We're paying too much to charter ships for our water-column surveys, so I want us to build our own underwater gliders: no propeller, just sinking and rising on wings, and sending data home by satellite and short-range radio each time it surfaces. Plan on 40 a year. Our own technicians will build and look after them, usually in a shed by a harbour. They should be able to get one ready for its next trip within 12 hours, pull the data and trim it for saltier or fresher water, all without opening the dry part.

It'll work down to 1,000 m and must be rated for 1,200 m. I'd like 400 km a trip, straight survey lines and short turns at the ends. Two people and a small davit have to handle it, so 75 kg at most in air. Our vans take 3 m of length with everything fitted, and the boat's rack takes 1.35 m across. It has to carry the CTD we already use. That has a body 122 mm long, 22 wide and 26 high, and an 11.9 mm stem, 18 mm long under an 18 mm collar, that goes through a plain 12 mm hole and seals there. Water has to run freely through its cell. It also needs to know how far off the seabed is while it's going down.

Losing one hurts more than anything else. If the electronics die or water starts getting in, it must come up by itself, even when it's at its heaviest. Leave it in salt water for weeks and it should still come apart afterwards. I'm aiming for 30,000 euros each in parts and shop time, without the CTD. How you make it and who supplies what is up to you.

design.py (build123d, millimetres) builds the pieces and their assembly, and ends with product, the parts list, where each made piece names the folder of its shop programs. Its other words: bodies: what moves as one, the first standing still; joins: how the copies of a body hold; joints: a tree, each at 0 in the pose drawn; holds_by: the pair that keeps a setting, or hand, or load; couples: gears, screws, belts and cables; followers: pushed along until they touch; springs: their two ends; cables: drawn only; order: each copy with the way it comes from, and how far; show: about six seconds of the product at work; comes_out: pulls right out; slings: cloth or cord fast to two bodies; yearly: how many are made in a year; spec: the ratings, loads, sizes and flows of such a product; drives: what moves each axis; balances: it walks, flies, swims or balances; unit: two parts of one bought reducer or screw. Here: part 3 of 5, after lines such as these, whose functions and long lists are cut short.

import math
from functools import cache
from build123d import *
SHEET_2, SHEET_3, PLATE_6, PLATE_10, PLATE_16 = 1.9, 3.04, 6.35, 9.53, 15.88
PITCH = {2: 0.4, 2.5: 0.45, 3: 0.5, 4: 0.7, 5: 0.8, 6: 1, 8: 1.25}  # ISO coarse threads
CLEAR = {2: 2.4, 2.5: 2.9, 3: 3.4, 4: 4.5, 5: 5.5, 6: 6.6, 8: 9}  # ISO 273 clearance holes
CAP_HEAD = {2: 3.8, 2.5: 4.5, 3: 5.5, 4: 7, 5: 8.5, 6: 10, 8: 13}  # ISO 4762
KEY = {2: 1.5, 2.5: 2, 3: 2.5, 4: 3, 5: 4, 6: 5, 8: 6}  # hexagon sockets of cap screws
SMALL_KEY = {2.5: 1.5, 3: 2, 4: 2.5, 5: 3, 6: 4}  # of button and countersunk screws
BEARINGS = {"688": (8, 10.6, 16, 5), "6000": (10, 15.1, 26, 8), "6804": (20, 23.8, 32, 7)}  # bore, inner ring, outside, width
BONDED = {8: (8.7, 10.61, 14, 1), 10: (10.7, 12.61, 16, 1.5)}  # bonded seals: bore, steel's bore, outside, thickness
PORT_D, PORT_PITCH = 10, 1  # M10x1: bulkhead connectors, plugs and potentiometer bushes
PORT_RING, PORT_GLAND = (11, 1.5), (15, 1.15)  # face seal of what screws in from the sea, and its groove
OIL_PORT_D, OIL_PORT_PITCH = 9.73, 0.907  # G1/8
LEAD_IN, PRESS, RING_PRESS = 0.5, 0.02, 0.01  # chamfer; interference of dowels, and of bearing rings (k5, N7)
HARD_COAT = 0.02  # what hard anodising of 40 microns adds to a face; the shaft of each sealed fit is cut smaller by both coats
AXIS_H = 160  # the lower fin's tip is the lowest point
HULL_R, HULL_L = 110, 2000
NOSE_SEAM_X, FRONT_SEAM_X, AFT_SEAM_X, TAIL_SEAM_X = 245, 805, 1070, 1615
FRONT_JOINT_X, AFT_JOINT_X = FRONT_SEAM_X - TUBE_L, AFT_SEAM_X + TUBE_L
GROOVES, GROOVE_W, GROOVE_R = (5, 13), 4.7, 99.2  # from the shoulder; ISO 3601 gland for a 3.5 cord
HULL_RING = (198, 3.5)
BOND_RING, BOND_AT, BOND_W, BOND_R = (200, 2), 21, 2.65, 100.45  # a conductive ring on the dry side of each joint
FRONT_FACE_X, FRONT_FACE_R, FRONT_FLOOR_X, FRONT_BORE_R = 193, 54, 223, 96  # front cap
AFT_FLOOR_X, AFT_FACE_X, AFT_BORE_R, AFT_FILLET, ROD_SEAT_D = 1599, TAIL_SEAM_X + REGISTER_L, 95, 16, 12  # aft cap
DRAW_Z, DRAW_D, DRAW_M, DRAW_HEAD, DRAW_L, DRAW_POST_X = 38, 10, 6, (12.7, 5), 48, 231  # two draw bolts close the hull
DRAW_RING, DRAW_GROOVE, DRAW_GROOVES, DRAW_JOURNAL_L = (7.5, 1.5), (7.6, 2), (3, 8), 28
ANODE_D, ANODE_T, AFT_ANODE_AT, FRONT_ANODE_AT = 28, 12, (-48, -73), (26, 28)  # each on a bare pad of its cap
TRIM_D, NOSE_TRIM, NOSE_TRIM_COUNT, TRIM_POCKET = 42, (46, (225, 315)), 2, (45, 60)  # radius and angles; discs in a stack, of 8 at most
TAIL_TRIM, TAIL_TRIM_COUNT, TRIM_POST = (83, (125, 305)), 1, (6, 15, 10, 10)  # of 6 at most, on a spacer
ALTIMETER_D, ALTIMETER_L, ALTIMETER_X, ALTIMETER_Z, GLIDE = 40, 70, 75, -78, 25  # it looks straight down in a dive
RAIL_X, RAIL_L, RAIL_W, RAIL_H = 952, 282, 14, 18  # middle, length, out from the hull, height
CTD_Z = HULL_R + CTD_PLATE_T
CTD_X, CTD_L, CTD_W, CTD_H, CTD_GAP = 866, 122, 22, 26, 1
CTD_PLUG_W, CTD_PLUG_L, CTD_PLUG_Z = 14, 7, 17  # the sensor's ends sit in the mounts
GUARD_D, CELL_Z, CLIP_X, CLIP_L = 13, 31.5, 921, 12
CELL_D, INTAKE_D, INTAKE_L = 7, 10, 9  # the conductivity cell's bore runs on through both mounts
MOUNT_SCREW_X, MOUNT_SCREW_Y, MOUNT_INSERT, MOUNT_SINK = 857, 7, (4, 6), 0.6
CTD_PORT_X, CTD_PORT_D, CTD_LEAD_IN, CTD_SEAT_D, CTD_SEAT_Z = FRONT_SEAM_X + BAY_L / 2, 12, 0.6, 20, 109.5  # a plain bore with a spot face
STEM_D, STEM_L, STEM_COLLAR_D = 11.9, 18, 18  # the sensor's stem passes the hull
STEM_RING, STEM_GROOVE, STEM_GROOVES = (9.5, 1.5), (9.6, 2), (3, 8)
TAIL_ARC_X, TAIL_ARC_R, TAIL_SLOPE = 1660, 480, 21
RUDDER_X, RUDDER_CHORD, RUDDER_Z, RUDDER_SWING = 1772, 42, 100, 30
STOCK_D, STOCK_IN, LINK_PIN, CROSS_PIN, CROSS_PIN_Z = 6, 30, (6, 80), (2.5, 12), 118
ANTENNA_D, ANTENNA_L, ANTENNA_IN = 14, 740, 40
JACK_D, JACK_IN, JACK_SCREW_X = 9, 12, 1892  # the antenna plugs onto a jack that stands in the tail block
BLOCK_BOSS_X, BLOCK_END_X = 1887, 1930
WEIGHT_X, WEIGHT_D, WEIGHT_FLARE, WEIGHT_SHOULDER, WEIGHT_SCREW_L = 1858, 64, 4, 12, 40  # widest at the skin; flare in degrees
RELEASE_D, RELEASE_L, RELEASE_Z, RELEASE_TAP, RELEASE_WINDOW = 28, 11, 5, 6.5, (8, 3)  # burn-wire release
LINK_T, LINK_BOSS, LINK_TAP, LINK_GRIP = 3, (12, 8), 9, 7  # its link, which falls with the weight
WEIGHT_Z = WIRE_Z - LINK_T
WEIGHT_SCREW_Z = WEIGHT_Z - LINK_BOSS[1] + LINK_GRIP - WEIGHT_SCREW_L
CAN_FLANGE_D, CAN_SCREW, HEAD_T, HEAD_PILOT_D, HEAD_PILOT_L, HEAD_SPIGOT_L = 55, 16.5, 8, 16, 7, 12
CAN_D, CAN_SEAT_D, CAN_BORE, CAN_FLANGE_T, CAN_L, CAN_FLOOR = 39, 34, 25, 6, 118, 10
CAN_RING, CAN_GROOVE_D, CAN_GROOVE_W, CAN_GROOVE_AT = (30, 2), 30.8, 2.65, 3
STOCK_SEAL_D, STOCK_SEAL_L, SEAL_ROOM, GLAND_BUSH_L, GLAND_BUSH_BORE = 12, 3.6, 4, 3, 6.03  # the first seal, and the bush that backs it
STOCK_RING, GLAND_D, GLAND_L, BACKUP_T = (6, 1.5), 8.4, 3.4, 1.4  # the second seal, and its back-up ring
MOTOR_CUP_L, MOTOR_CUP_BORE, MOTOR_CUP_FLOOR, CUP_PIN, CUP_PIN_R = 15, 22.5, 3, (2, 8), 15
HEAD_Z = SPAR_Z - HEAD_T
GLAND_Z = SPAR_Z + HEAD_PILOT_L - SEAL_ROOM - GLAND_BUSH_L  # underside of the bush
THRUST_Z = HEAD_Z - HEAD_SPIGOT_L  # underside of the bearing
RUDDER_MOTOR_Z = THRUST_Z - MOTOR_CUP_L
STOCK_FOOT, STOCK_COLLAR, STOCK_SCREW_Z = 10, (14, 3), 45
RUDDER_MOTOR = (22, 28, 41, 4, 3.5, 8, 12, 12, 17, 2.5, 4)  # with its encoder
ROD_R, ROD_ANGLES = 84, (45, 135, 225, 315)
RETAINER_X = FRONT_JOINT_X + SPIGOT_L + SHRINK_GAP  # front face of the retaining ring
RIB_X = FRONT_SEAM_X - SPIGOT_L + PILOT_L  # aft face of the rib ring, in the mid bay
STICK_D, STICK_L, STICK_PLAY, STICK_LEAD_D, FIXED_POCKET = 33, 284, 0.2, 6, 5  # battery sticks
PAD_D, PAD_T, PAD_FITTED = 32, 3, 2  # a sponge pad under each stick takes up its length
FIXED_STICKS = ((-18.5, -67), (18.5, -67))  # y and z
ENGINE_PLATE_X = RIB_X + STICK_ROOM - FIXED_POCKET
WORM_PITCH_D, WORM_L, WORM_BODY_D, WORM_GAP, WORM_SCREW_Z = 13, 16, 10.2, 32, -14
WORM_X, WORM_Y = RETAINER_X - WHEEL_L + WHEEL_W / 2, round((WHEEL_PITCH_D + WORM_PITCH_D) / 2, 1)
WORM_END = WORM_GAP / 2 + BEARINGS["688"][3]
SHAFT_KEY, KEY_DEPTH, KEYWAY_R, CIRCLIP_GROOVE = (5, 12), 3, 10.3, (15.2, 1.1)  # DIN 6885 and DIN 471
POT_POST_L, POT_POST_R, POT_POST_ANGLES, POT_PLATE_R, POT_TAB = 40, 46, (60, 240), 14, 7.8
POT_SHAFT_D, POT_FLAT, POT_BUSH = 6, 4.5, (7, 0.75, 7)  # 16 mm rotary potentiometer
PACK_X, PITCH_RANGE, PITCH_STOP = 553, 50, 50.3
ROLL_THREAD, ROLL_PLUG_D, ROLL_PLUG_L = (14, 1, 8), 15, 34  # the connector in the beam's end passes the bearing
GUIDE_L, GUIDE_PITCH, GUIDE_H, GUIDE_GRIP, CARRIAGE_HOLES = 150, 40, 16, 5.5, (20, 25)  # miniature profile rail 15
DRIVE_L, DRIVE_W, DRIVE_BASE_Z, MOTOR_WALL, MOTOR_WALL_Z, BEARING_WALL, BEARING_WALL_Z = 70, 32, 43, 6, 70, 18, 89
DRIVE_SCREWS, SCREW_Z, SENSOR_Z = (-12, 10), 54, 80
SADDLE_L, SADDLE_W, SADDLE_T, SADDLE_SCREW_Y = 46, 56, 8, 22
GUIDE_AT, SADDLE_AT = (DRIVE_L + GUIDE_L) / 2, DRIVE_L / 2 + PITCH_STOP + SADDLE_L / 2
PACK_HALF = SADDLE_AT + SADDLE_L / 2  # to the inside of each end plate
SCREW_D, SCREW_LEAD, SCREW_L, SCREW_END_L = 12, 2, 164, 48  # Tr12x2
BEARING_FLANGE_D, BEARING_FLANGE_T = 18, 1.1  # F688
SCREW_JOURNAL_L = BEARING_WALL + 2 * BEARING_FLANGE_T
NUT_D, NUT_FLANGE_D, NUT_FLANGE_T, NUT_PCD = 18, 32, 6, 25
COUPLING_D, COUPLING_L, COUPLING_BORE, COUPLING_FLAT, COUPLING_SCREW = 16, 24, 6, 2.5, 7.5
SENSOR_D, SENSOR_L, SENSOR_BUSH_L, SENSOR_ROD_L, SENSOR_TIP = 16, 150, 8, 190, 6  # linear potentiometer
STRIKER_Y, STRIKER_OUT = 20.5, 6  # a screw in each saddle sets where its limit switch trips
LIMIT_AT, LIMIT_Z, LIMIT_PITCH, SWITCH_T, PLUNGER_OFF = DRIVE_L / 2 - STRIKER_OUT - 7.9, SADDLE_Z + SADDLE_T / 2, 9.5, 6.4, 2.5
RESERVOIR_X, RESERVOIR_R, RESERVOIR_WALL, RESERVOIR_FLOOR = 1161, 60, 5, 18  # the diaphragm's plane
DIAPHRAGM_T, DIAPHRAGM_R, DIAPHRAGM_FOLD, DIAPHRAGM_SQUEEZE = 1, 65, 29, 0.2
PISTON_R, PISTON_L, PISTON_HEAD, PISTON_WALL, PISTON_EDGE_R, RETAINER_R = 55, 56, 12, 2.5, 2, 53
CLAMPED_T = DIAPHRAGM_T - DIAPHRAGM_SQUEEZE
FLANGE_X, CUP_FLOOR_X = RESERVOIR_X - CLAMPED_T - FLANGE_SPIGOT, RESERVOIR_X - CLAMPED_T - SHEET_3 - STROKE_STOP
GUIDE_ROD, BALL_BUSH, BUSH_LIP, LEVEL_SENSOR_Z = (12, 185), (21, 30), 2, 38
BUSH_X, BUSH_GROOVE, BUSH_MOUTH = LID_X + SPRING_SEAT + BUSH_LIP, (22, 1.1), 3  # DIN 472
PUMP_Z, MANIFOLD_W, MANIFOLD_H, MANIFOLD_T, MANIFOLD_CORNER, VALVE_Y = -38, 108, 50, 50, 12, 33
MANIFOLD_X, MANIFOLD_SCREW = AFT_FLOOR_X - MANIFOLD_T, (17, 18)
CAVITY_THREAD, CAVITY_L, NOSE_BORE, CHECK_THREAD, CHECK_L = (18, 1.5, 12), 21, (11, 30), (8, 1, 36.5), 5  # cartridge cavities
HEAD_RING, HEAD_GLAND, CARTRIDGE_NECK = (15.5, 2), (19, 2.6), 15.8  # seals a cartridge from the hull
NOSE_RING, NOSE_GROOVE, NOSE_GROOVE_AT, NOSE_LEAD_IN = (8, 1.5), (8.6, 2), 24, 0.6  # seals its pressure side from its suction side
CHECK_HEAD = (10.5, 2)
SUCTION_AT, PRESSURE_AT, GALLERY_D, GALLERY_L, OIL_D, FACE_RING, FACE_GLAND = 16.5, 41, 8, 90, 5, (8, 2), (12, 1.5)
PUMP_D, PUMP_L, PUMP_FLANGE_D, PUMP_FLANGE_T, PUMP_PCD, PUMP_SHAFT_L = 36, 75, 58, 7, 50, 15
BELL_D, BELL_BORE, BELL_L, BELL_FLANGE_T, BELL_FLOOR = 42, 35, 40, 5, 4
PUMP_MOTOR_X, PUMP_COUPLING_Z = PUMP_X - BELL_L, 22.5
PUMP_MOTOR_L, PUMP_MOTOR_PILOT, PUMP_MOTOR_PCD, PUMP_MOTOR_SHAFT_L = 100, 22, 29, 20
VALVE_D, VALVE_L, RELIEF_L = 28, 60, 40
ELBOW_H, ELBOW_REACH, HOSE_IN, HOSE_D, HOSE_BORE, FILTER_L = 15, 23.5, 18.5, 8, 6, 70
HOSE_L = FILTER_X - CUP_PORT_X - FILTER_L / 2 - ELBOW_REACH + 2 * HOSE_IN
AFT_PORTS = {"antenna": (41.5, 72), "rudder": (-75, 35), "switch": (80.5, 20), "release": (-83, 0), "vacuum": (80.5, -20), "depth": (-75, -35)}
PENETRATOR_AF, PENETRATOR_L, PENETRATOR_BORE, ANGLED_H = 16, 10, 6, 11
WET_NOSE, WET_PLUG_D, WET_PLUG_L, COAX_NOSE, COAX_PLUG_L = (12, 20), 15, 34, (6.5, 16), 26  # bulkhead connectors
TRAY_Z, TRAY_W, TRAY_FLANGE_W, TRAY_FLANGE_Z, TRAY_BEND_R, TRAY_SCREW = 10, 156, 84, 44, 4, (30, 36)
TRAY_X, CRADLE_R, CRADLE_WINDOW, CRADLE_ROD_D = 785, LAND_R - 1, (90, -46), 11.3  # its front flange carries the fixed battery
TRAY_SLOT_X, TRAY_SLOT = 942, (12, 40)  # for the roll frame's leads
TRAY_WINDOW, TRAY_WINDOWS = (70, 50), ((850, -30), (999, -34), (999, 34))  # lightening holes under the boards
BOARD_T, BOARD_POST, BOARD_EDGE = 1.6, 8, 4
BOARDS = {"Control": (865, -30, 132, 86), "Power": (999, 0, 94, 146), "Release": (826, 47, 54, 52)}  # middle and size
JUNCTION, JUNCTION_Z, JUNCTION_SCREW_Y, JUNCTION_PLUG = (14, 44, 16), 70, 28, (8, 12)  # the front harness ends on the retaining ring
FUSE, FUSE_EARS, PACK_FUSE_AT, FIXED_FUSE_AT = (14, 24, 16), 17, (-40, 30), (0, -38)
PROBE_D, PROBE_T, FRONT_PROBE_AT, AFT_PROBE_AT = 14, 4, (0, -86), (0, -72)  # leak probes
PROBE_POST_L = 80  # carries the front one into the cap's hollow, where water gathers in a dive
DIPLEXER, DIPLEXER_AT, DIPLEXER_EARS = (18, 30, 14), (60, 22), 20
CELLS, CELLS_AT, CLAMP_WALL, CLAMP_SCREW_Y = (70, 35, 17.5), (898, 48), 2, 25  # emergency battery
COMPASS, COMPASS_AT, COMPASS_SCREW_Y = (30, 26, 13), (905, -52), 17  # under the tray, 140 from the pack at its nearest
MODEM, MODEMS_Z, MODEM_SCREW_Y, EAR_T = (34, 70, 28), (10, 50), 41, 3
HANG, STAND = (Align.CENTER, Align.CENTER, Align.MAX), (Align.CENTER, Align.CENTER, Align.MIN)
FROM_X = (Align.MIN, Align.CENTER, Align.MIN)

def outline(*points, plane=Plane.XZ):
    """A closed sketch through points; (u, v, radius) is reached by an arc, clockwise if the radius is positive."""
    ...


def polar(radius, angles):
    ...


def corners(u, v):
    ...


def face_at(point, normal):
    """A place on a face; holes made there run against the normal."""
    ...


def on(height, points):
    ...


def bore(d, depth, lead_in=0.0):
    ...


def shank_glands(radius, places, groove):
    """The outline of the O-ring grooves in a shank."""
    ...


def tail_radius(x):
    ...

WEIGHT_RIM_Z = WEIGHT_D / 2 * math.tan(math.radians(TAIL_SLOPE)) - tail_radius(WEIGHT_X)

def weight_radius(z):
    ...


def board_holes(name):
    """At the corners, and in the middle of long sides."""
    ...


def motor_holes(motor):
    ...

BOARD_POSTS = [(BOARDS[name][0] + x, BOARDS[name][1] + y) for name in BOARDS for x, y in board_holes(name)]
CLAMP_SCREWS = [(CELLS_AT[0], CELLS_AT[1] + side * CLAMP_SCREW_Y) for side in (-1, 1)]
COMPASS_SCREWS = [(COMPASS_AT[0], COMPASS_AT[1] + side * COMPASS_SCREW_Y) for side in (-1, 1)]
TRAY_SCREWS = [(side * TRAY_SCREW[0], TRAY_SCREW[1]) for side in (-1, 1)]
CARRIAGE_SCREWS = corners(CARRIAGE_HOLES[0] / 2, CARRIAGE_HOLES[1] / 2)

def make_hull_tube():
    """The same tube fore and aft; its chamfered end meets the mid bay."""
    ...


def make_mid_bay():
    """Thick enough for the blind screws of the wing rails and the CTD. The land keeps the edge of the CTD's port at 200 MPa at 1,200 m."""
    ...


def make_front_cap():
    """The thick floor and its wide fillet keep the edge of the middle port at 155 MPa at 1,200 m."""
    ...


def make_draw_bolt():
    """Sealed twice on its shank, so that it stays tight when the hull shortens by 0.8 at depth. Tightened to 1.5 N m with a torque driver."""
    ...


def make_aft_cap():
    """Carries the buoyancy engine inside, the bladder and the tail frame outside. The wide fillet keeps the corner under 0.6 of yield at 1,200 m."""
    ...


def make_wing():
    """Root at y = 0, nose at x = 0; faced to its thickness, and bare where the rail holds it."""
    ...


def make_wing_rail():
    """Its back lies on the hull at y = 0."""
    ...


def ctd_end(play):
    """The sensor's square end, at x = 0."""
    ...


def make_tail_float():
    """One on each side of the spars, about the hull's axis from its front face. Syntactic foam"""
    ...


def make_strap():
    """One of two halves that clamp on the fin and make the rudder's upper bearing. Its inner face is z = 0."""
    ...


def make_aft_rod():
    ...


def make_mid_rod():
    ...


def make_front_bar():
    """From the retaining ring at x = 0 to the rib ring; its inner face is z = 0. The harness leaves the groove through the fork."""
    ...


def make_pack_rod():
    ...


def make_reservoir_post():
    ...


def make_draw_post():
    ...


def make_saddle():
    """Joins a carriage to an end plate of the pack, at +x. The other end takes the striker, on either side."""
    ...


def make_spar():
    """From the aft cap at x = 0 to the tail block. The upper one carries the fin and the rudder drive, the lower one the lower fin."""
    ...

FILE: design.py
def make_drop_weight():
    """1 kg in water, twice what the engine makes the glider heavy. It flares like its chute, so its play grows as it falls, and it slides out
    at 60 degrees of pitch either way; its cone lies in the tail's skin."""
    flat, tip = 7, -tail_radius(WEIGHT_X)
    face = tip + flat * math.tan(math.radians(TAIL_SLOPE))
    with BuildPart() as weight:
        revolve(outline((0, face), (flat, face), (WEIGHT_D / 2, WEIGHT_RIM_Z), (weight_radius(WEIGHT_Z), WEIGHT_Z), (0, WEIGHT_Z)), Axis.Z)
        fillet(weight.edges().filter_by(GeomType.CIRCLE).sort_by(Axis.Z)[-1], WEIGHT_SHOULDER)
        with Locations((0, 0, WEIGHT_Z)):
            bore(LINK_BOSS[0] + 0.5, LINK_BOSS[1] + 0.5)
        with Locations(face_at((0, 0, face), (0, 0, -1))):
            bore(CLEAR[5], -face)
            bore(10, WEIGHT_SCREW_Z - face)
    return weight.part


# ---- Rudder drive. The underside of the head's flange is z = 0 of head and can.
def make_rudder_head():
    """Holds the stock's two seals at the top, under the spar, and its bearing underneath."""
    spigot_r, pilot, top = CAN_SEAT_D / 2 - 0.03 - 2 * HARD_COAT, HEAD_PILOT_D / 2 - HARD_COAT, HEAD_T + HEAD_PILOT_L
    _, _, seat, width = BEARINGS["6000"]
    with BuildPart() as head:
        revolve(outline((0, -HEAD_SPIGOT_L), (spigot_r - 0.5, -HEAD_SPIGOT_L), (spigot_r, 1.5 - HEAD_SPIGOT_L), (spigot_r, -CAN_GROOVE_AT - CAN_GROOVE_W), (CAN_GROOVE_D / 2, -CAN_GROOVE_AT - CAN_GROOVE_W),
                        (CAN_GROOVE_D / 2, -CAN_GROOVE_AT), (spigot_r, -CAN_GROOVE_AT), (spigot_r, 0), (CAN_FLANGE_D / 2, 0), (CAN_FLANGE_D / 2, HEAD_T), (pilot, HEAD_T),
                        (pilot, top - 0.3), (pilot - 0.3, top), (0, top)), Axis.Z)
        with Locations((0, 0, top)):
            bore(STOCK_SEAL_D, SEAL_ROOM + GLAND_BUSH_L, LEAD_IN)
        with Locations((0, 0, GLAND_Z - HEAD_Z)):
            bore(GLAND_D, GLAND_L, 0.3)
            bore(STOCK_D + 0.1, top + HEAD_SPIGOT_L)
        with Locations(face_at((0, 0, -HEAD_SPIGOT_L), (0, 0, -1))):
            bore(seat, width, 0.3)
            bore(STOCK_COLLAR[0] + 4, width + STOCK_COLLAR[1] + 0.5)
        with Locations(face_at((0, CUP_PIN_R, -HEAD_SPIGOT_L), (0, 0, -1))):
            bore(CUP_PIN[0] + 0.1, CUP_PIN[1] / 2 + 0.5)
        with on(HEAD_T, corners(CAN_SCREW, CAN_SCREW)):
            bore(CLEAR[4], HEAD_T)
    return head.part


def make_gland_bush():
    """Guides the stock between its seals. It backs the first across a gap of 0.025, and closes the gland of the second."""
    with BuildPart() as bush:
        Cylinder(STOCK_SEAL_D / 2 - 0.02 - HARD_COAT, GLAND_BUSH_L, align=STAND)
        chamfer(bush.edges().sort_by(Axis.Z)[0], 0.3)
        with Locations((0, 0, GLAND_BUSH_L)):
            bore(GLAND_BUSH_BORE, GLAND_BUSH_L)
    return bush.part


def make_rudder_can():
    with BuildPart() as can:
        revolve(outline((0, -CAN_L), (CAN_D / 2 - 1, -CAN_L), (CAN_D / 2, 1 - CAN_L), (CAN_D / 2, -CAN_FLANGE_T), (CAN_FLANGE_D / 2, -CAN_FLANGE_T), (CAN_FLANGE_D / 2, 0),
                        (CAN_SEAT_D / 2 + 0.5, 0), (CAN_SEAT_D / 2, -2), (CAN_SEAT_D / 2, RUDDER_MOTOR_Z - HEAD_Z), (0, RUDDER_MOTOR_Z - HEAD_Z)), Axis.Z)
        bore(CAN_BORE, CAN_L - CAN_FLOOR)
        bore(PORT_D, CAN_L)
        with on(0, corners(CAN_SCREW, CAN_SCREW)):
            bore(CLEAR[4], CAN_FLANGE_T)
    return can.part


def make_motor_cup():
    """The rudder motor hangs under it, and its rim backs the bearing against the sea's pressure."""
    r = CAN_SEAT_D / 2 - 0.05
    with BuildPart() as cup:
        Cylinder(r, MOTOR_CUP_L, align=STAND)
        chamfer(cup.edges().sort_by(Axis.Z)[0], LEAD_IN)
        with Locations((0, 0, MOTOR_CUP_L)):
            bore(MOTOR_CUP_BORE, MOTOR_CUP_L - MOTOR_CUP_FLOOR)
            bore(RUDDER_MOTOR[7] + 0.1, MOTOR_CUP_L)
        with on(MOTOR_CUP_FLOOR, motor_holes(RUDDER_MOTOR)):
            bore(CLEAR[2.5], MOTOR_CUP_FLOOR)
        with Locations((0, CUP_PIN_R, MOTOR_CUP_L)):
            bore(CUP_PIN[0] - PRESS, CUP_PIN[1] / 2 + 1)
        with Locations(face_at((r, 0, STOCK_SCREW_Z - RUDDER_MOTOR_Z), (1, 0, 0))):
            bore(5, r)  # to the stock's set screw
    return cup.part


STOCK_Z = RUDDER_MOTOR_Z + MOTOR_CUP_FLOOR


def make_rudder_stock():
    collar, top = THRUST_Z + BEARINGS["6000"][3] - STOCK_Z, RUDDER_Z + STOCK_IN - STOCK_Z
    foot, r = (STOCK_FOOT + RING_PRESS) / 2, STOCK_D / 2 - 0.01
    with BuildPart() as stock:
        revolve(outline((0, 0), (foot - LEAD_IN, 0), (foot, LEAD_IN), (foot, collar), (STOCK_COLLAR[0] / 2, collar), (STOCK_COLLAR[0] / 2, collar + STOCK_COLLAR[1]),
                        (r, collar + STOCK_COLLAR[1]), (r, top - 1.5), (r - LEAD_IN, top), (0, top)), Axis.Z)
        with Locations(face_at((0, 0, 0), (0, 0, -1))):
            bore(RUDDER_MOTOR[3] + 0.02, RUDDER_MOTOR[6] - 1)
        with Locations(face_at((foot, 0, STOCK_SCREW_Z - STOCK_Z), (1, 0, 0))):
            bore(3, foot)
        with Locations(face_at((0, r, CROSS_PIN_Z - STOCK_Z), (0, 1, 0))):
            bore(CROSS_PIN[0], STOCK_D)
    return stock.part


# ---- Electronics
TRAY_L, TRAY_RISE, TRAY_OUTER_R = ENGINE_PLATE_X - TRAY_X, TRAY_FLANGE_Z - TRAY_Z, TRAY_BEND_R + SHEET_3
TRAY_FLAT_L = TRAY_L - TRAY_OUTER_R
TRAY_HOLES = [(x - TRAY_X, y) for x, y in BOARD_POSTS + CLAMP_SCREWS + COMPASS_SCREWS]

def tray_plan(start, length):
    """The tray's flat part, with two legs that run forward to start and a tongue that runs aft to length."""
    with BuildSketch() as plan:
        with Locations((start, 0)):
            Rectangle(TRAY_FLAT_L - 1 - start, TRAY_W, align=(Align.MIN, Align.CENTER))
        fillet(plan.vertices().group_by(Axis.X)[-1], 3)
        with Locations((TRAY_L / 2, 0)):
            Rectangle(length - TRAY_L / 2, TRAY_FLANGE_W, align=(Align.MIN, Align.CENTER))
        RectangleRounded(2 * (TRAY_OUTER_R + 4), CRADLE_WINDOW[0], 3, mode=Mode.SUBTRACT)
        with Locations((TRAY_SLOT_X - TRAY_X, 0)):
            SlotOverall(*TRAY_SLOT[::-1], rotation=90, mode=Mode.SUBTRACT)
        with Locations(*[(x - TRAY_X, y) for x, y in TRAY_WINDOWS]):
            RectangleRounded(*TRAY_WINDOW, 8, mode=Mode.SUBTRACT)
    return plan.sketch


def cradle_plan(plane):
    """The tray's front flange under its bend, about the hull's axis. It passes the mid bay's land and sits on the lower rods; the fixed battery's sticks pass through it."""
    width, floor = CRADLE_WINDOW
    with BuildSketch(plane) as plan:
        Circle(CRADLE_R)
        with Locations((0, TRAY_Z - TRAY_BEND_R)):
            Rectangle(TRAY_W, 2 * CRADLE_R, align=(Align.CENTER, Align.MAX), mode=Mode.INTERSECT)
        with Locations((0, floor)):
            RectangleRounded(width, CRADLE_R, 8, align=(Align.CENTER, Align.MIN), mode=Mode.SUBTRACT)
        with Locations(*FIXED_STICKS):
            Circle(STICK_D / 2 + 0.3, mode=Mode.SUBTRACT)
        with Locations(*[Rot(0, 0, angle) * Pos(HULL_R, 0) for angle in ROD_ANGLES[2:]]):
            SlotCenterToCenter(2 * (HULL_R - ROD_R), CRADLE_ROD_D, mode=Mode.SUBTRACT)
    return plan.sketch


def make_tray():
    """Its front face is x = 0."""
    outer, leg = TRAY_OUTER_R, (TRAY_W - CRADLE_WINDOW[0]) / 2
    with BuildPart() as tray:
        extrude(tray_plan(outer, TRAY_FLAT_L), SHEET_3)
        extrude(outline((TRAY_FLAT_L, 0), (TRAY_L, outer, -outer), (TRAY_L, TRAY_RISE), (TRAY_L - SHEET_3, TRAY_RISE), (TRAY_L - SHEET_3, outer),
                        (TRAY_FLAT_L, SHEET_3, TRAY_BEND_R)), TRAY_FLANGE_W / 2, both=True)
        for side in (-1, 1):
            extrude(outline((outer, SHEET_3), (0, -TRAY_BEND_R, -outer), (SHEET_3, -TRAY_BEND_R), (outer, 0, TRAY_BEND_R), plane=Plane.XZ.offset(side * (TRAY_W - leg) / 2)), leg / 2, both=True)
        extrude(cradle_plan(Plane((0, 0, -TRAY_Z), x_dir=(0, 1, 0), z_dir=(1, 0, 0))), SHEET_3)
        with on(SHEET_3, TRAY_HOLES):
            bore(3, SHEET_3)
        with Locations(*[face_at((TRAY_L, y, z - TRAY_Z), (1, 0, 0)) for y, z in TRAY_SCREWS]):
            bore(CLEAR[4], SHEET_3)
    return tray.part


def bare_board(name):
    with BuildPart() as board:
        Box(*BOARDS[name][2:], BOARD_T, align=STAND)
        with on(BOARD_T, board_holes(name)):
            bore(3.2, BOARD_T)
    return board.part


def make_control_board():
    return bare_board("Control")


def make_power_board():
    return bare_board("Power")


def make_release_board():
    return bare_board("Release")


def make_battery_clamp():
    """Lies over the emergency battery; the leads leave at the front."""
    length, width, height = CELLS
    with BuildPart() as clamp:
        Box(length + 2 * CLAMP_WALL + 0.6, width + 2 * CLAMP_WALL + 0.6, height + CLAMP_WALL, align=STAND)
        with BuildSketch():
            SlotCenterToCenter(2 * CLAMP_SCREW_Y, 10, rotation=90)
        extrude(amount=EAR_T)
        Box(length + 0.6, width + 0.6, height, align=STAND, mode=Mode.SUBTRACT)
        with Locations((-length / 2, 0, 0)):
            Box(4 * CLAMP_WALL, 8, height - 4, align=STAND, mode=Mode.SUBTRACT)
        with on(EAR_T, [(0, side * CLAMP_SCREW_Y) for side in (-1, 1)]):
            bore(CLEAR[3], EAR_T)
    return clamp.part


# ---- Standard parts. A screw's origin is the face that bears on the work, and its shank points to -z.
def turned(*steps, hole=0):
    """A stack of round steps, each (diameter, from, to)."""
    with BuildPart() as part:
        for d, low, high in steps:
            with Locations((0, 0, low)):
                Cylinder(d / 2, high - low, align=STAND)
        if hole:
            Cylinder(hole / 2, 1000, mode=Mode.SUBTRACT)
    return part.part


def hexagon(flats, height=0.0):
    with BuildSketch(Plane.XY.offset(height)) as sketch:
        RegularPolygon(flats / 2, 6, major_radius=False)
    return sketch.sketch


def socket_screw(m, length, head, key, depth):
    """head: its outline from the shank up to the rim of its top."""
    top, tip = head[-1][1], 0.12 * m
    with BuildPart() as screw:
        revolve(outline((0, -length), (m / 2 - tip, -length), (m / 2, tip - length), *head, (0, top)), Axis.Z)
        extrude(hexagon(key, top), -depth, mode=Mode.SUBTRACT)
    return screw.part


@cache
def make_cap_screw(m, length):
    r = CAP_HEAD[m] / 2
    return socket_screw(m, length, [(m / 2, 0), (r, 0), (r, 0.9 * m), (r - 0.1 * m, m)], KEY[m], 0.55 * m)


@cache
def make_button_screw(m, length):
    return socket_screw(m, length, [(m / 2, 0), (0.95 * m, 0), (0.95 * m, 0.08 * m), (0.4 * m, 0.55 * m, -m)], SMALL_KEY[m], 0.35 * m)


@cache
def make_flat_screw(m, length):
    return socket_screw(m, length, [(m / 2, -0.62 * m), (1.12 * m, 0)], SMALL_KEY[m], 0.4 * m)


@cache
def make_set_screw(m, length):
    return socket_screw(m, length, [(m / 2, 0)], m / 2, 0.4 * m)


def make_hex_screw(m, length, flats, head):
    with BuildPart() as screw:
        extrude(hexagon(flats), head)
        Cylinder(m / 2, length, align=HANG)
    return screw.part


def make_nut(m, flats, height):
    with BuildPart() as nut:
        extrude(hexagon(flats), height)
        Cylinder(m / 2, 20, mode=Mode.SUBTRACT)
    return nut.part


def make_lock_nut():
    with BuildPart() as nut:
        extrude(hexagon(8), 4.7)
        add(turned((7.5, 4.7, 6.2)))
        Cylinder(5 / 2, 20, mode=Mode.SUBTRACT)
    return nut.part


def make_insert():
    return turned((MOUNT_INSERT[0], -MOUNT_INSERT[1], 0), hole=3)


def make_washer():
    return turned((12, 0, 1), hole=4.3)


def make_dowel(d, length):
    with BuildPart() as pin:
        Cylinder(d / 2, length, align=STAND)
        chamfer(pin.edges().filter_by(GeomType.CIRCLE), 0.1 * d)
    return pin.part


@cache
def make_o_ring(inside, cord):
    with BuildPart() as ring:
        Torus((inside + cord) / 2, cord / 2)
    return ring.part


@cache
def make_inner_ring(size):
    inside, rim, _, width = BEARINGS[size]
    return turned((rim, 0, width), hole=inside)


@cache
def make_outer_ring(size):
    _, rim, outside, width = BEARINGS[size]
    with BuildPart() as ring:
        add(turned((outside, 0, width), hole=rim + 0.4))
        chamfer(ring.edges().filter_by(GeomType.CIRCLE).group_by(SortBy.RADIUS)[-1], 0.3)
    return ring.part


def make_flanged_ring():
    _, rim, outside, width = BEARINGS["688"]
    return turned((BEARING_FLANGE_D, 0, BEARING_FLANGE_T), (outside, BEARING_FLANGE_T, width), hole=rim + 0.4)


@cache
def make_seal_ring(m):
    _, web, outside, t = BONDED[m]
    return turned((outside, 0, t), hole=web)


@cache
def make_seal_lip(m):
    inside, web, _, t = BONDED[m]
    r, w, lip = inside / 2, web / 2 - 0.01, 0.15 * t
    a, b = r + (w - r) / 4, (r + w) / 2
    with BuildPart() as seal:
        revolve(outline((r, 0.3 * t), (a, -lip), (b, -lip), (w, 0), (w, t), (b, t + lip), (a, t + lip), (r, 0.7 * t)), Axis.Z)
    return seal.part


def make_stock_seal():
    """Its spring lies in the groove, which is open to the sea."""
    inside, outside, lip = STOCK_D / 2 - 0.01, STOCK_SEAL_D / 2, 0.7
    with BuildPart() as seal:
        revolve(outline((inside, 0), (outside, 0), (outside, STOCK_SEAL_L), (outside - lip, STOCK_SEAL_L), (outside - lip, STOCK_SEAL_L / 2),
                        (inside + lip, STOCK_SEAL_L / 2), (inside + lip, STOCK_SEAL_L), (inside, STOCK_SEAL_L)), Axis.Z)
    return seal.part


def make_backup_ring():
    return turned((GLAND_D, 0, BACKUP_T), hole=STOCK_D)


def make_circlip():
    r = CIRCLIP_GROOVE[0] / 2
    with BuildPart() as clip:
        with BuildSketch():
            with Locations((0, 0.44)):
                Circle(r + 1.76)
            with Locations((0, -0.6 * r)):
                Rectangle(10.1, r, align=(Align.CENTER, Align.MAX))
            Circle(r + 3.7, mode=Mode.INTERSECT)
            Circle(r, mode=Mode.SUBTRACT)
            Rectangle(3.3, 2 * r, align=(Align.CENTER, Align.MAX), mode=Mode.SUBTRACT)
            with Locations((-3.35, -9), (3.35, -9)):
                Circle(0.85, mode=Mode.SUBTRACT)
        extrude(amount=1)
    return clip.part


def make_key():
    with BuildPart() as key:
        with BuildSketch():
            SlotOverall(SHAFT_KEY[1], SHAFT_KEY[0])
        extrude(amount=SHAFT_KEY[0])
    return key.part


@cache
def make_standoff(m, length, stud, flats):
    with BuildPart() as standoff:
        extrude(hexagon(flats), length)
        add(turned((m - 1.3 * PITCH[m], -1.5 * PITCH[m], 0), (m, -stud, -1.5 * PITCH[m])))
        with Locations((0, 0, length)):
            bore(m, stud)
    return standoff.part


# ---- Bought drive units. A motor's face is z = 0 and its shaft points to +z.
def make_gear_motor(motor):
    d, gearbox, can, shaft, _, _, _, boss, _, m, depth = motor
    end = -gearbox - can
    with BuildPart() as case:
        add(turned((boss, 0, 2), (d, -gearbox, 0), (d - 0.2, end, -gearbox), (0.3 * d, end - 2, end)))
        with on(end, [(0.33 * d, 0), (-0.33 * d, 0)]):
            Box(0.5, 0.09 * d, 6, align=HANG)  # terminals
        with on(0, motor_holes(motor)):
            bore(m, depth)
        with Locations((0, 0, 2)):
            bore(shaft + 0.2, depth + 2)
    return case.part


def make_motor_shaft(motor):
    _, _, _, d, flat, cut, length, _, _, _, depth = motor
    with BuildPart() as shaft:
        add(turned((d, -depth, length)))
        chamfer(shaft.edges().sort_by(Axis.Z)[-1], 0.4)
        with Locations((flat - d / 2, 0, length - cut)):
            Box(d, d, cut, align=FROM_X, mode=Mode.SUBTRACT)
    return shaft.part


def with_flat(shaft, start, end):
    """A flat on the +x side of a shaft's end, for a coupling's set screw."""
    with BuildPart() as part:
        add(shaft)
        with Locations((COUPLING_FLAT, 0, start)):
            Box(1, COUPLING_BORE, end - start, align=FROM_X, mode=Mode.SUBTRACT)
    return part.part


def make_coupling():
    """A flexible beam coupling about its middle, with its set screws on +x."""
    with BuildPart() as coupling:
        add(turned((COUPLING_D, -COUPLING_L / 2, COUPLING_L / 2), hole=COUPLING_BORE))
        with Locations((0, 0, -2), (0, 0, 0), (0, 0, 2)):
            add(turned((COUPLING_D, -0.25, 0.25), hole=COUPLING_D - 5), mode=Mode.SUBTRACT)
        with Locations(*[face_at((COUPLING_D / 2, 0, side * COUPLING_SCREW), (1, 0, 0)) for side in (-1, 1)]):
            bore(3, COUPLING_D / 2)
    return coupling.part


def make_lead_screw():
    """Its shoulder bears on the aft bearing at z = 0."""
    wall = -SCREW_JOURNAL_L
    return with_flat(turned((SCREW_D, 1, SCREW_L), (WORM_BODY_D, 0, 1), (8, wall - 9, 0), (COUPLING_BORE, -SCREW_END_L, wall - 9)), -SCREW_END_L, 10 - SCREW_END_L)


def make_lead_nut():
    with BuildPart() as nut:
        add(turned((NUT_FLANGE_D, -NUT_FLANGE_T, 0), (NUT_D, 0, PLATE_16), hole=SCREW_D + 0.1))
        with on(0, polar(NUT_PCD / 2, ROD_ANGLES)):
            bore(3, NUT_FLANGE_T)
    return nut.part


def make_bearing_nut():
    """Its collar, at z = 0, touches the inner ring only."""
    with BuildPart() as nut:
        extrude(hexagon(12, 1), 5.5)
        add(turned((WORM_BODY_D, 0, 1)))
        Cylinder(8 / 2, 20, mode=Mode.SUBTRACT)
    return nut.part


def rail_section(length, play):
    w, waist = 7.5 + play, 6.3 + play
    half = [(w, -play), (w, 4.5), (waist, 5.8), (waist, 6.8), (w, 8), (w, 9.5 + play), (w - 0.5, 10 + play)]
    with BuildPart() as bar:
        extrude(outline(*half, *[(-y, z) for y, z in half[::-1]], plane=Plane.YZ), length / 2, both=True)
    return bar.part


def make_guide_rail():
    with BuildPart() as rail:
        add(rail_section(GUIDE_L, 0))
        with on(10, [((k - 1.5) * GUIDE_PITCH, 0) for k in range(4)]):
            bore(3.5, 10)
            bore(6, 10 - GUIDE_GRIP)
    return rail.part


def make_carriage():
    with BuildPart() as carriage:
        with Locations((0, 0, 4)):
            Box(26.7, 32, GUIDE_H - 4, align=STAND)
            Box(42.1, 31, GUIDE_H - 4.6, align=STAND)
        add(rail_section(GUIDE_L, 0.15), mode=Mode.SUBTRACT)
        with on(GUIDE_H, CARRIAGE_SCREWS):
            bore(3, 4)
    return carriage.part


def make_bush_clip():
    r = BUSH_GROOVE[0] / 2
    with BuildPart() as clip:
        with BuildSketch():
            Circle(r)
            with Locations((0, -0.5)):
                Circle(r - 1.9, mode=Mode.SUBTRACT)
            with Locations((0, 4.2 - r)):
                Rectangle(13, 4.2, align=(Align.CENTER, Align.MAX))
            Circle(r, mode=Mode.INTERSECT)
            Rectangle(5, 2 * r, align=(Align.CENTER, Align.MAX), mode=Mode.SUBTRACT)
            with Locations((-4.3, -8.4), (4.3, -8.4)):
                Circle(1, mode=Mode.SUBTRACT)
        extrude(amount=1)
    return clip.part


def make_ball_bush():
    with BuildPart() as bush:
        add(turned((BALL_BUSH[0], 0, BALL_BUSH[1]), hole=GUIDE_ROD[0] + 0.04))
        chamfer(bush.edges().filter_by(GeomType.CIRCLE).group_by(SortBy.RADIUS)[-1], 0.4)
    return bush.part


def make_guide_rod():
    with BuildPart() as rod:
        add(make_dowel(*GUIDE_ROD))
        with Locations(face_at((0, 0, 0), (0, 0, -1))):
            bore(8, 14)
    return rod.part


def make_release():
    """The face that the link is drawn against is z = 0. The sea washes the wire through the window."""
    with BuildPart() as release:
        Cylinder(RELEASE_D / 2, RELEASE_L, align=STAND)
        Box(RELEASE_D + 1, *RELEASE_WINDOW, align=STAND, mode=Mode.SUBTRACT)
        with Locations((0, 0, RELEASE_L)):
            bore(4, RELEASE_TAP)
    return release.part


def make_release_link():
    boss, length = LINK_BOSS
    with BuildPart() as link:
        add(turned((RELEASE_D, -LINK_T, 0), (boss, -LINK_T - length, -LINK_T)))
        with Locations(face_at((0, 0, -LINK_T - length), (0, 0, -1))):
            bore(5, LINK_TAP)
    return link.part


# ---- Bought hydraulics. A cartridge seats on z = 0 and its nose points to -z.
def cartridge(*body):
    """With a neck for the O-ring under its head, and a groove for the one on its nose."""
    neck, thread, nose = -HEAD_GLAND[1], 1.5 - CAVITY_THREAD[2], NOSE_BORE[0] - 0.05
    near, far = -NOSE_GROOVE_AT, -NOSE_GROOVE_AT - NOSE_GROOVE[1]
    return turned(*body, (CARTRIDGE_NECK, neck, 0), (CAVITY_THREAD[0], thread, neck), (nose, near, thread), (NOSE_GROOVE[0], far, near), (nose, CHECK_HEAD[1] + 0.5 - NOSE_BORE[1], far))


def make_pump():
    with BuildPart() as pump:
        add(cartridge((PUMP_D, 0, PUMP_L), (PUMP_FLANGE_D, PUMP_L - PUMP_FLANGE_T, PUMP_L), (BELL_BORE - 0.05, PUMP_L, PUMP_L + 2)))
        with on(PUMP_L, polar(PUMP_PCD / 2, ROD_ANGLES)):
            bore(3, PUMP_FLANGE_T)
        with Locations((0, 0, PUMP_L + 2)):
            bore(COUPLING_BORE + 0.1, 12)
    return pump.part


def make_pump_shaft():
    return with_flat(turned((COUPLING_BORE, PUMP_L - 10, PUMP_L + PUMP_SHAFT_L)), PUMP_L + PUMP_SHAFT_L - 10, PUMP_L + PUMP_SHAFT_L)


def make_pump_motor():
    with BuildPart() as motor:
        add(turned((BELL_D, -PUMP_MOTOR_L, 0), (PUMP_MOTOR_PILOT, 0, 2)))
        chamfer(motor.edges().sort_by(Axis.Z)[0], 1.5)
        with on(0, polar(PUMP_MOTOR_PCD / 2, ROD_ANGLES)):
            bore(3, 5.5)
        with Locations((0, 0, 2)):
            bore(COUPLING_BORE + 0.1, 12)
    return motor.part


def make_pump_motor_shaft():
    return with_flat(turned((COUPLING_BORE, -10, PUMP_MOTOR_SHAFT_L)), PUMP_MOTOR_SHAFT_L - 10, PUMP_MOTOR_SHAFT_L)


def valve(*body):
    with BuildPart() as part:
        add(cartridge(*body))
        extrude(hexagon(22), 8)
    return part.part


def make_solenoid_valve():
    return valve((14, 8, 12), (VALVE_D, 12, VALVE_L - 6), (14, VALVE_L - 6, VALVE_L))


def make_relief_valve():
    return valve((18, 8, RELIEF_L - 8), (10, RELIEF_L - 8, RELIEF_L))


def make_check_valve():
    """Its head seats on the floor of the pump's cavity."""
    d, head = CHECK_HEAD
    with BuildPart() as check:
        add(turned((d, -head, 0), (CHECK_THREAD[0], 0, CHECK_L), hole=3))
        extrude(hexagon(4, -head), head + 1, mode=Mode.SUBTRACT)
    return check.part


def make_elbow():
    """The tube goes in from +x."""
    mouth = face_at((ELBOW_REACH, 0, ELBOW_H), (1, 0, 0))
    with BuildPart() as elbow:
        extrude(hexagon(13), 5)
        add(turned((OIL_PORT_D, -6, 0), (15, 5, ELBOW_H + 7.5)))
        with Locations(mouth):
            add(turned((12, -2.5, 0), (14.6, -ELBOW_REACH, -2.5)))
            bore(HOSE_D, HOSE_IN)
            bore(HOSE_BORE, ELBOW_REACH)
        with Locations((0, 0, ELBOW_H + 3.5)):
            bore(5.6, 2 * ELBOW_H)
    return elbow.part


def make_hose():
    return turned((HOSE_D, 0, HOSE_L), hole=HOSE_BORE)


def make_filter():
    half = FILTER_L / 2
    with BuildPart() as housing:
        add(turned((15, -half, half), (20, HOSE_IN - half, half - HOSE_IN), hole=HOSE_BORE))
        with Locations((0, 0, half), face_at((0, 0, -half), (0, 0, -1))):
            bore(HOSE_D, HOSE_IN)
    return housing.part


def make_screw_plug():
    with BuildPart() as plug:
        add(turned((16, 0, 3), (PORT_D - 1.6, -1.5, 0), (PORT_D, -8, -1.5)))
        extrude(hexagon(5, 3), -4, mode=Mode.SUBTRACT)
    return plug.part


def make_diaphragm():
    """At mid stroke; its crown lies on the piston at z = 0."""
    t, fold, edge = DIAPHRAGM_T, (RESERVOIR_R - PISTON_R) / 2, PISTON_R - PISTON_EDGE_R
    middle = PISTON_R + fold
    with BuildPart() as sock:
        revolve(outline((4.2, 0), (4.2, -t), (edge, -t), (PISTON_R + t, PISTON_EDGE_R, -PISTON_EDGE_R - t), (PISTON_R + t, DIAPHRAGM_FOLD), (middle, DIAPHRAGM_FOLD + fold - t, fold - t),
                        (RESERVOIR_R - t, DIAPHRAGM_FOLD, fold - t), (RESERVOIR_R - t, -t), (DIAPHRAGM_R, -t), (DIAPHRAGM_R, 0), (RESERVOIR_R, 0), (RESERVOIR_R, DIAPHRAGM_FOLD),
                        (middle, DIAPHRAGM_FOLD + fold, -fold), (PISTON_R, DIAPHRAGM_FOLD, -fold), (PISTON_R, PISTON_EDGE_R), (edge, 0, PISTON_EDGE_R)), Axis.Z)
    return sock.part


# ---- Bought electrics. What screws into an M10x1 port seats on z = 0, with its thread toward -z.
def port_gland():
    return turned((PORT_GLAND[0], 0, PORT_GLAND[1]), hole=PORT_RING[0])


def port_fitting(*body, hole=0):
    with BuildPart() as fitting:
        extrude(hexagon(PENETRATOR_AF), 6)
        add(turned((PORT_D, -PENETRATOR_L, 0), *body))
        add(port_gland(), mode=Mode.SUBTRACT)
        if hole:
            Cylinder(hole / 2, 200, mode=Mode.SUBTRACT)
    return fitting.part


@cache
def make_wet_socket():
    return port_fitting((WET_NOSE[0], 6, WET_NOSE[1]))


def plug_on(nose, *body):
    """A plug, on the nose of its socket."""
    with BuildPart() as plug:
        add(turned(*body))
        Cylinder(nose[0] / 2, nose[1], align=STAND, mode=Mode.SUBTRACT)
    return plug.part


@cache
def make_wet_plug():
    return plug_on(WET_NOSE, (WET_PLUG_D, 7, WET_PLUG_L - 6), (8, WET_PLUG_L - 6, WET_PLUG_L))


def make_coax_socket():
    return port_fitting((COAX_NOSE[0], 6, COAX_NOSE[1]))


def make_coax_plug():
    """Slim enough to pass the jack's seat in the tail block."""
    return plug_on(COAX_NOSE, (JACK_D, 7, COAX_PLUG_L))


def make_antenna_jack():
    return make_dowel(JACK_D, HULL_L - ANTENNA_IN + JACK_IN - BLOCK_BOSS_X)


def make_vacuum_plug():
    """A valve: the pump's hose couples to its nose to draw the vacuum, and it lets out what presses from inside."""
    return port_fitting((13, 6, 16), (8, 16, 22))


def make_roll_socket():
    with BuildPart() as socket:
        extrude(hexagon(ROLL_PLUG_D), 3)
        add(turned((ROLL_THREAD[0], -ROLL_THREAD[2], 0), (WET_NOSE[0], 3, 14)))
    return socket.part


def make_roll_plug():
    return plug_on((WET_NOSE[0], 14), (ROLL_PLUG_D, 4, ROLL_PLUG_L))


def make_angled_penetrator():
    """The cable leaves toward +x."""
    mouth = face_at((14, 0, ANGLED_H), (1, 0, 0))
    with BuildPart() as fitting:
        add(port_fitting((14, 6, ANGLED_H + 5)))
        with Locations(mouth):
            Cylinder(4.5, 14, align=HANG)
            bore(PENETRATOR_BORE, 14)
        with Locations((0, 0, ANGLED_H + 3.5)):
            bore(PENETRATOR_BORE + 0.4, 30)
    return fitting.part


def make_switch_socket():
    return port_fitting((13, 6, 22))


def make_shorting_plug():
    return plug_on((13, 22), (17, 8, 40), (10, 40, 48))


def make_depth_gauge():
    with BuildPart() as gauge:
        add(port_fitting((15, 6, 20)))
        with Locations((0, 0, 20)):
            bore(4, 4)
    return gauge.part


def make_altimeter():
    """Its face is z = 0; the lead leaves its back."""
    with BuildPart() as sonar:
        Cylinder(ALTIMETER_D / 2, ALTIMETER_L, align=HANG)
        chamfer(sonar.edges().sort_by(Axis.Z)[-1], 3)
    return sonar.part


def make_anode():
    return turned((ANODE_D, 0, ANODE_T), hole=CLEAR[5])


def make_antenna():
    with BuildPart() as mast:
        Cylinder(ANTENNA_D / 2 - 0.03, ANTENNA_L, align=STAND)
        fillet(mast.edges().sort_by(Axis.Z)[-1], 5)
        Cylinder(JACK_D / 2 + 0.05, JACK_IN, align=STAND, mode=Mode.SUBTRACT)
    return mast.part


def make_ctd():
    """The sea presses the collar of its stem onto the hull; the lead leaves the stem's end, in the dry."""
    r, seat = STEM_D / 2, CTD_Z - CTD_SEAT_Z
    with BuildPart() as stem:
        revolve(outline((0, -seat - CTD_GAP - 1), (STEM_COLLAR_D / 2, -seat - CTD_GAP - 1), (STEM_COLLAR_D / 2, 0), (r, 0), *shank_glands(r, STEM_GROOVES, STEM_GROOVE),
                        (r, STEM_L - LEAD_IN), (r - LEAD_IN, STEM_L), (0, STEM_L)), Axis.Z)
    with BuildPart() as sensor:
        with Locations((0, 0, CTD_GAP)):
            Box(CTD_L, CTD_W, CTD_H, align=FROM_X)
        fillet(sensor.edges().filter_by(Axis.X), 5)
        extrude(ctd_end(0), -CTD_PLUG_L)
        extrude(ctd_end(0), CTD_L + CTD_PLUG_L)
        with Locations(face_at((CTD_PORT_X - CTD_X, 0, -seat), (0, 0, -1))):
            add(stem.part)
    return sensor.part


def make_ctd_guard():
    """The conductivity cell's steel guard, with the clip that holds it on the sensor."""
    top = CTD_GAP + CTD_H
    with BuildPart() as guard:
        with Locations(face_at((0, 0, CELL_Z), (1, 0, 0))):
            add(turned((GUARD_D, 0, CTD_L)))
        with BuildSketch(Plane.YZ.offset(CLIP_X - CTD_X)):
            with Locations((0, top - 3)):
                RectangleRounded(CTD_W + 2, 10, 3)
        extrude(amount=CLIP_L / 2, both=True)
        add(make_ctd(), mode=Mode.SUBTRACT)
        with Locations(face_at((CTD_L, 0, CELL_Z), (1, 0, 0))):
            bore(CELL_D, CTD_L)
    return guard.part


def make_battery_stick():
    with BuildPart() as stick:
        Cylinder(STICK_D / 2, STICK_L, align=STAND)
        chamfer(stick.edges().filter_by(GeomType.CIRCLE), 1)
    return stick.part


def make_stick_pad():
    return turned((PAD_D, 0, PAD_T))


def make_emergency_battery():
    """Four cells side by side in a sleeve, lying flat."""
    with BuildPart() as block:
        Box(*CELLS, align=STAND)
        fillet(block.edges().filter_by(Axis.Y), 8)
    return block.part


def eared_box(size, ears, m):
    """A module with an ear on each side along y."""
    with BuildPart() as module:
        Box(*size, align=STAND)
        chamfer(module.edges().group_by(Axis.Z)[-1], 1)
        with BuildSketch():
            SlotCenterToCenter(2 * ears, 2.4 * m, rotation=90)
        extrude(amount=EAR_T)
        with on(EAR_T, [(0, ears), (0, -ears)]):
            bore(CLEAR[m], EAR_T)
    return module.part


def make_compass():
    return eared_box(COMPASS, COMPASS_SCREW_Y, 3)


def make_modem():
    return eared_box(MODEM, MODEM_SCREW_Y, 4)


def make_diplexer():
    return eared_box(DIPLEXER, DIPLEXER_EARS, 3)


def make_fuse_holder():
    return eared_box(FUSE, FUSE_EARS, 3)


def make_junction():
    return eared_box(JUNCTION, JUNCTION_SCREW_Y, 3)


def make_junction_plug():
    return turned((JUNCTION_PLUG[0], 0, JUNCTION_PLUG[1]))


def make_leak_probe():
    return turned((PROBE_D, 0, PROBE_T), hole=CLEAR[3])


def make_linear_pot():
    """Its bush points to -z."""
    with BuildPart() as body:
        add(turned((SENSOR_D, 0, SENSOR_L), (PORT_D, -SENSOR_BUSH_L, 0)))
        with Locations(face_at((0, 0, -SENSOR_BUSH_L), (0, 0, -1))):
            bore(4.1, SENSOR_BUSH_L + SENSOR_L - 4)
    return body.part


def make_linear_pot_rod():
    return turned((4, -SENSOR_TIP, SENSOR_ROD_L - SENSOR_TIP))


def make_rotary_pot():
    """Seats on z = 0; its lugs point to -y."""
    with BuildPart() as body:
        add(turned((16.5, -8.5, 0), (POT_BUSH[0], 0, POT_BUSH[2])))
        with Locations((0, -6.25, -2.6)):
            Box(14, 12.5, 1.4)
        with on(-3.55, [(x, -8.75) for x in (-5, 0, 5)]):
            Box(2.2, 17.5, 0.5)
        with Locations((POT_TAB, 0, 0.5)):
            Box(0.9, 2.4, 2)
        with Locations((0, 0, POT_BUSH[2])):
            bore(POT_SHAFT_D + 0.12, POT_BUSH[2] + 1.5)
    return body.part


def make_rotary_pot_shaft():
    with BuildPart() as shaft:
        add(turned((POT_SHAFT_D, -1.4, 20)))
        with Locations((0, POT_FLAT - POT_SHAFT_D / 2, 10)):
            Box(10, 10, 10, align=(Align.CENTER, Align.MIN, Align.MIN), mode=Mode.SUBTRACT)
    return shaft.part


def make_rotary_pot_nut():
    with BuildPart() as nut:
        add(turned((11.6, SHEET_2, SHEET_2 + 0.5)))
        extrude(hexagon(10, SHEET_2 + 0.5), 2)
        Cylinder(POT_BUSH[0] / 2, 20, mode=Mode.SUBTRACT)
    return nut.part


def make_limit_switch():
    """Lies on z = 0 about its two holes; the plunger points to +y."""
    with BuildPart() as switch:
        with Locations((0, 2.2, 0)):
            Box(19.8, 10.2, SWITCH_T, align=STAND)
        with on(SWITCH_T / 2, [(x, -6.1) for x in (-8, 0.8, 8)]):
            Box(0.5, 6.4, 3.2)
        with Locations(face_at((-PLUNGER_OFF, 7.3, SWITCH_T / 2), (0, 1, 0))):
            bore(2.1, 2.4)
        with on(SWITCH_T, [(LIMIT_PITCH / 2, 0), (-LIMIT_PITCH / 2, 0)]):
            bore(2.35, SWITCH_T)
    return switch.part


def make_switch_plunger():
    with BuildPart() as plunger:
        with Locations(face_at((-PLUNGER_OFF, 8.9, SWITCH_T / 2), (0, 1, 0))):
            Cylinder(1, 2.8, align=HANG)
    return plunger.part


# ---- Places: a piece's z axis points the way that is named
def aft(x, y=0, z=0, turn=0):
    return Plane((x, y, AXIS_H + z), x_dir=(0, 1, 0), z_dir=(1, 0, 0)).location * Rot(0, 0, turn)


def fore(x, y=0, z=0, turn=0):
    return Plane((x, y, AXIS_H + z), x_dir=(0, -1, 0), z_dir=(-1, 0, 0)).location * Rot(0, 0, turn)


def up(x, y=0, z=0, turn=0):
    return Location((x, y, AXIS_H + z), (0, 0, turn))


def down(x, y=0, z=0, turn=0):
    return Location((x, y, AXIS_H + z), (180, 0, turn))


def port(x, y=0, z=0, turn=0):
    return Location((x, y, AXIS_H + z), (90, 0, turn))


def starboard(x, y=0, z=0, turn=0):
    return Location((x, y, AXIS_H + z), (-90, 0, turn))


def radial(x, radius, angle):
    """On the side of a round piece: z points outward and x aft."""
    (y, z), = polar(1, [angle])
    return Plane((x, radius * y, AXIS_H + radius * z), x_dir=(1, 0, 0), z_dir=(0, y, z)).location


SIDES = (-1, 1)
TRIM_POST_X, JUNCTION_X = AFT_FACE_X + TRIM_POST[1], RETAINER_X - JUNCTION[2]
SEAL_8, SEAL_10 = BONDED[8][3], BONDED[10][3]
TRAY_TOP = TRAY_Z + SHEET_3
ROLL_MOTOR_Z, ROLL_BEARING_W = -WORM_END - SHEET_3, BEARINGS["6804"][3]
BLOCK_X, WALL_X, SCREW_X = PACK_X - DRIVE_L / 2, PACK_X + DRIVE_L / 2 - BEARING_WALL, PACK_X + DRIVE_L / 2 + BEARING_FLANGE_T
FRONT_PLATE_X, AFT_PLATE_X = PACK_X - PACK_HALF - PLATE_16, PACK_X + PACK_HALF
RETAINER_FACE_X = RESERVOIR_X - CLAMPED_T - SHEET_3
SHOULDERS = ((FRONT_JOINT_X, 1), (FRONT_SEAM_X, -1), (AFT_SEAM_X, 1), (AFT_JOINT_X, -1))  # station, and the way its spigot points
RING_STATIONS = [shoulder + way * (at + GROOVE_W / 2) for shoulder, way in SHOULDERS for at in GROOVES]
FRONT_PROBE_X = RETAINER_X - PROBE_POST_L

if __name__ == "__main__":
    ports = [*[aft(AFT_FACE_X, *at) for at in AFT_PORTS.values()], down(RUDDER_X, 0, HEAD_Z - CAN_L), fore(FRONT_FACE_X)]
    wet_ports = [*[aft(AFT_FACE_X, *AFT_PORTS[name]) for name in ("rudder", "release")], fore(FRONT_FACE_X)]
    anodes = [aft(AFT_FACE_X, *AFT_ANODE_AT), fore(FRONT_FACE_X, *FRONT_ANODE_AT)]

    nose_stacks, tail_stacks = [fore(FRONT_FACE_X, *at) for at in polar(*NOSE_TRIM)], [aft(TRIM_POST_X, *at) for at in polar(*TAIL_TRIM)]
    piston_seat, bleed_seats = fore(RETAINER_FACE_X), [starboard(MANIFOLD_X + PRESSURE_AT, MANIFOLD_W / 2, PUMP_Z), fore(CUP_FLOOR_X - RESERVOIR_FLOOR)]
    cavities = [fore(MANIFOLD_X, y, PUMP_Z) for y in (VALVE_Y, -VALVE_Y, 0)]
    fuses = [aft(AFT_PLATE_X + PLATE_16, *PACK_FUSE_AT), aft(ENGINE_PLATE_X + PLATE_10, *FIXED_FUSE_AT, 90)]
    probes = [fore(AFT_FLOOR_X, *AFT_PROBE_AT), fore(FRONT_PROBE_X, *FRONT_PROBE_AT)]
    saddle_ends = [place(PACK_X + side * (SADDLE_AT - SADDLE_L / 2), STRIKER_Y, LIMIT_Z) for place, side in ((aft, -1), (fore, 1))]
    rails = [up(RAIL_X, HULL_R), up(RAIL_X, -HULL_R, 0, 180)]
    worm_bearings = [up(WORM_X, WORM_Y, z) for z in (WORM_GAP / 2, -WORM_END)]
    beam_bearings = [aft(RETAINER_X), aft(RIB_X - ROLL_BEARING_W)]
    screw_bearings = [aft(SCREW_X - SCREW_JOURNAL_L, 0, SCREW_Z), fore(SCREW_X, 0, SCREW_Z)]
    couplings = [aft(SCREW_X - SCREW_END_L - 3, 0, SCREW_Z, 90), aft(PUMP_MOTOR_X + PUMP_COUPLING_Z, 0, PUMP_Z, 90)]
    switches = [Plane((PACK_X + side * LIMIT_AT, DRIVE_W / 2, AXIS_H + LIMIT_Z + side * PLUNGER_OFF), x_dir=(0, 0, side), z_dir=(0, 1, 0)).location for side in SIDES]
    hull_tube, wing, wing_rail, strap, spar, saddle, tail_float = make_hull_tube(), make_wing(), make_wing_rail(), make_strap(), make_spar(), make_saddle(), make_tail_float()
    stick, aft_rod, mid_rod, front_bar, pack_rod, post = make_battery_stick(), make_aft_rod(), make_mid_rod(), make_front_bar(), make_pack_rod(), make_reservoir_post()

    assembly = Compound(children=[
        aft(AFT_JOINT_X) * make_aft_cap(),  # Aft cap-1
        *[place * hull_tube for place in (fore(FRONT_SEAM_X), aft(AFT_SEAM_X))],  # Hull tube
        aft(FRONT_SEAM_X) * make_mid_bay(),  # Mid bay-1
        aft(FRONT_JOINT_X) * make_front_cap(),  # Front cap-1
        *[aft(x) * make_o_ring(*HULL_RING) for x in RING_STATIONS],  # Hull O-ring
        *[aft(shoulder + way * (BOND_AT + BOND_W / 2)) * make_o_ring(*BOND_RING) for shoulder, way in SHOULDERS],  # Bonding ring
        *[aft(DRAW_POST_X, 0, side * DRAW_Z) * make_draw_post() for side in SIDES],  # Draw post
        *[aft(FRONT_FACE_X, 0, side * DRAW_Z) * make_draw_bolt() for side in SIDES],  # Draw bolt
        *[aft(FRONT_FACE_X + at + DRAW_GROOVE[1] / 2, 0, side * DRAW_Z) * make_o_ring(*DRAW_RING) for side in SIDES for at in DRAW_GROOVES],  # Draw O-ring
        *[place * Pos(0, 0, PORT_GLAND[1] / 2) * make_o_ring(*PORT_RING) for place in ports],  # Port O-ring
        *[place * make_wet_socket() for place in wet_ports],  # Wet socket
        *[place * make_wet_plug() for place in wet_ports],  # Wet plug
        aft(AFT_FACE_X, *AFT_PORTS["antenna"]) * make_coax_socket(),  # Coax socket-1
        aft(AFT_FACE_X, *AFT_PORTS["antenna"]) * make_coax_plug(),  # Coax plug-1
        aft(AFT_FACE_X, *AFT_PORTS["vacuum"]) * make_vacuum_plug(),  # Vacuum plug-1
        aft(AFT_FACE_X, *AFT_PORTS["switch"]) * make_switch_socket(),  # Main switch socket-1
        aft(AFT_FACE_X, *AFT_PORTS["switch"]) * make_shorting_plug(),  # Shorting plug-1
        aft(AFT_FACE_X, *AFT_PORTS["depth"]) * make_depth_gauge(),  # Depth gauge-1
        *[place * make_anode() for place in anodes],  # Anode
        *[place * Pos(0, 0, ANODE_T) * make_cap_screw(5, 20) for place in anodes],  # Anode screw
        *[aft(AFT_FACE_X, *at) * make_standoff(*TRIM_POST) for at in polar(*TAIL_TRIM)],  # Trim post
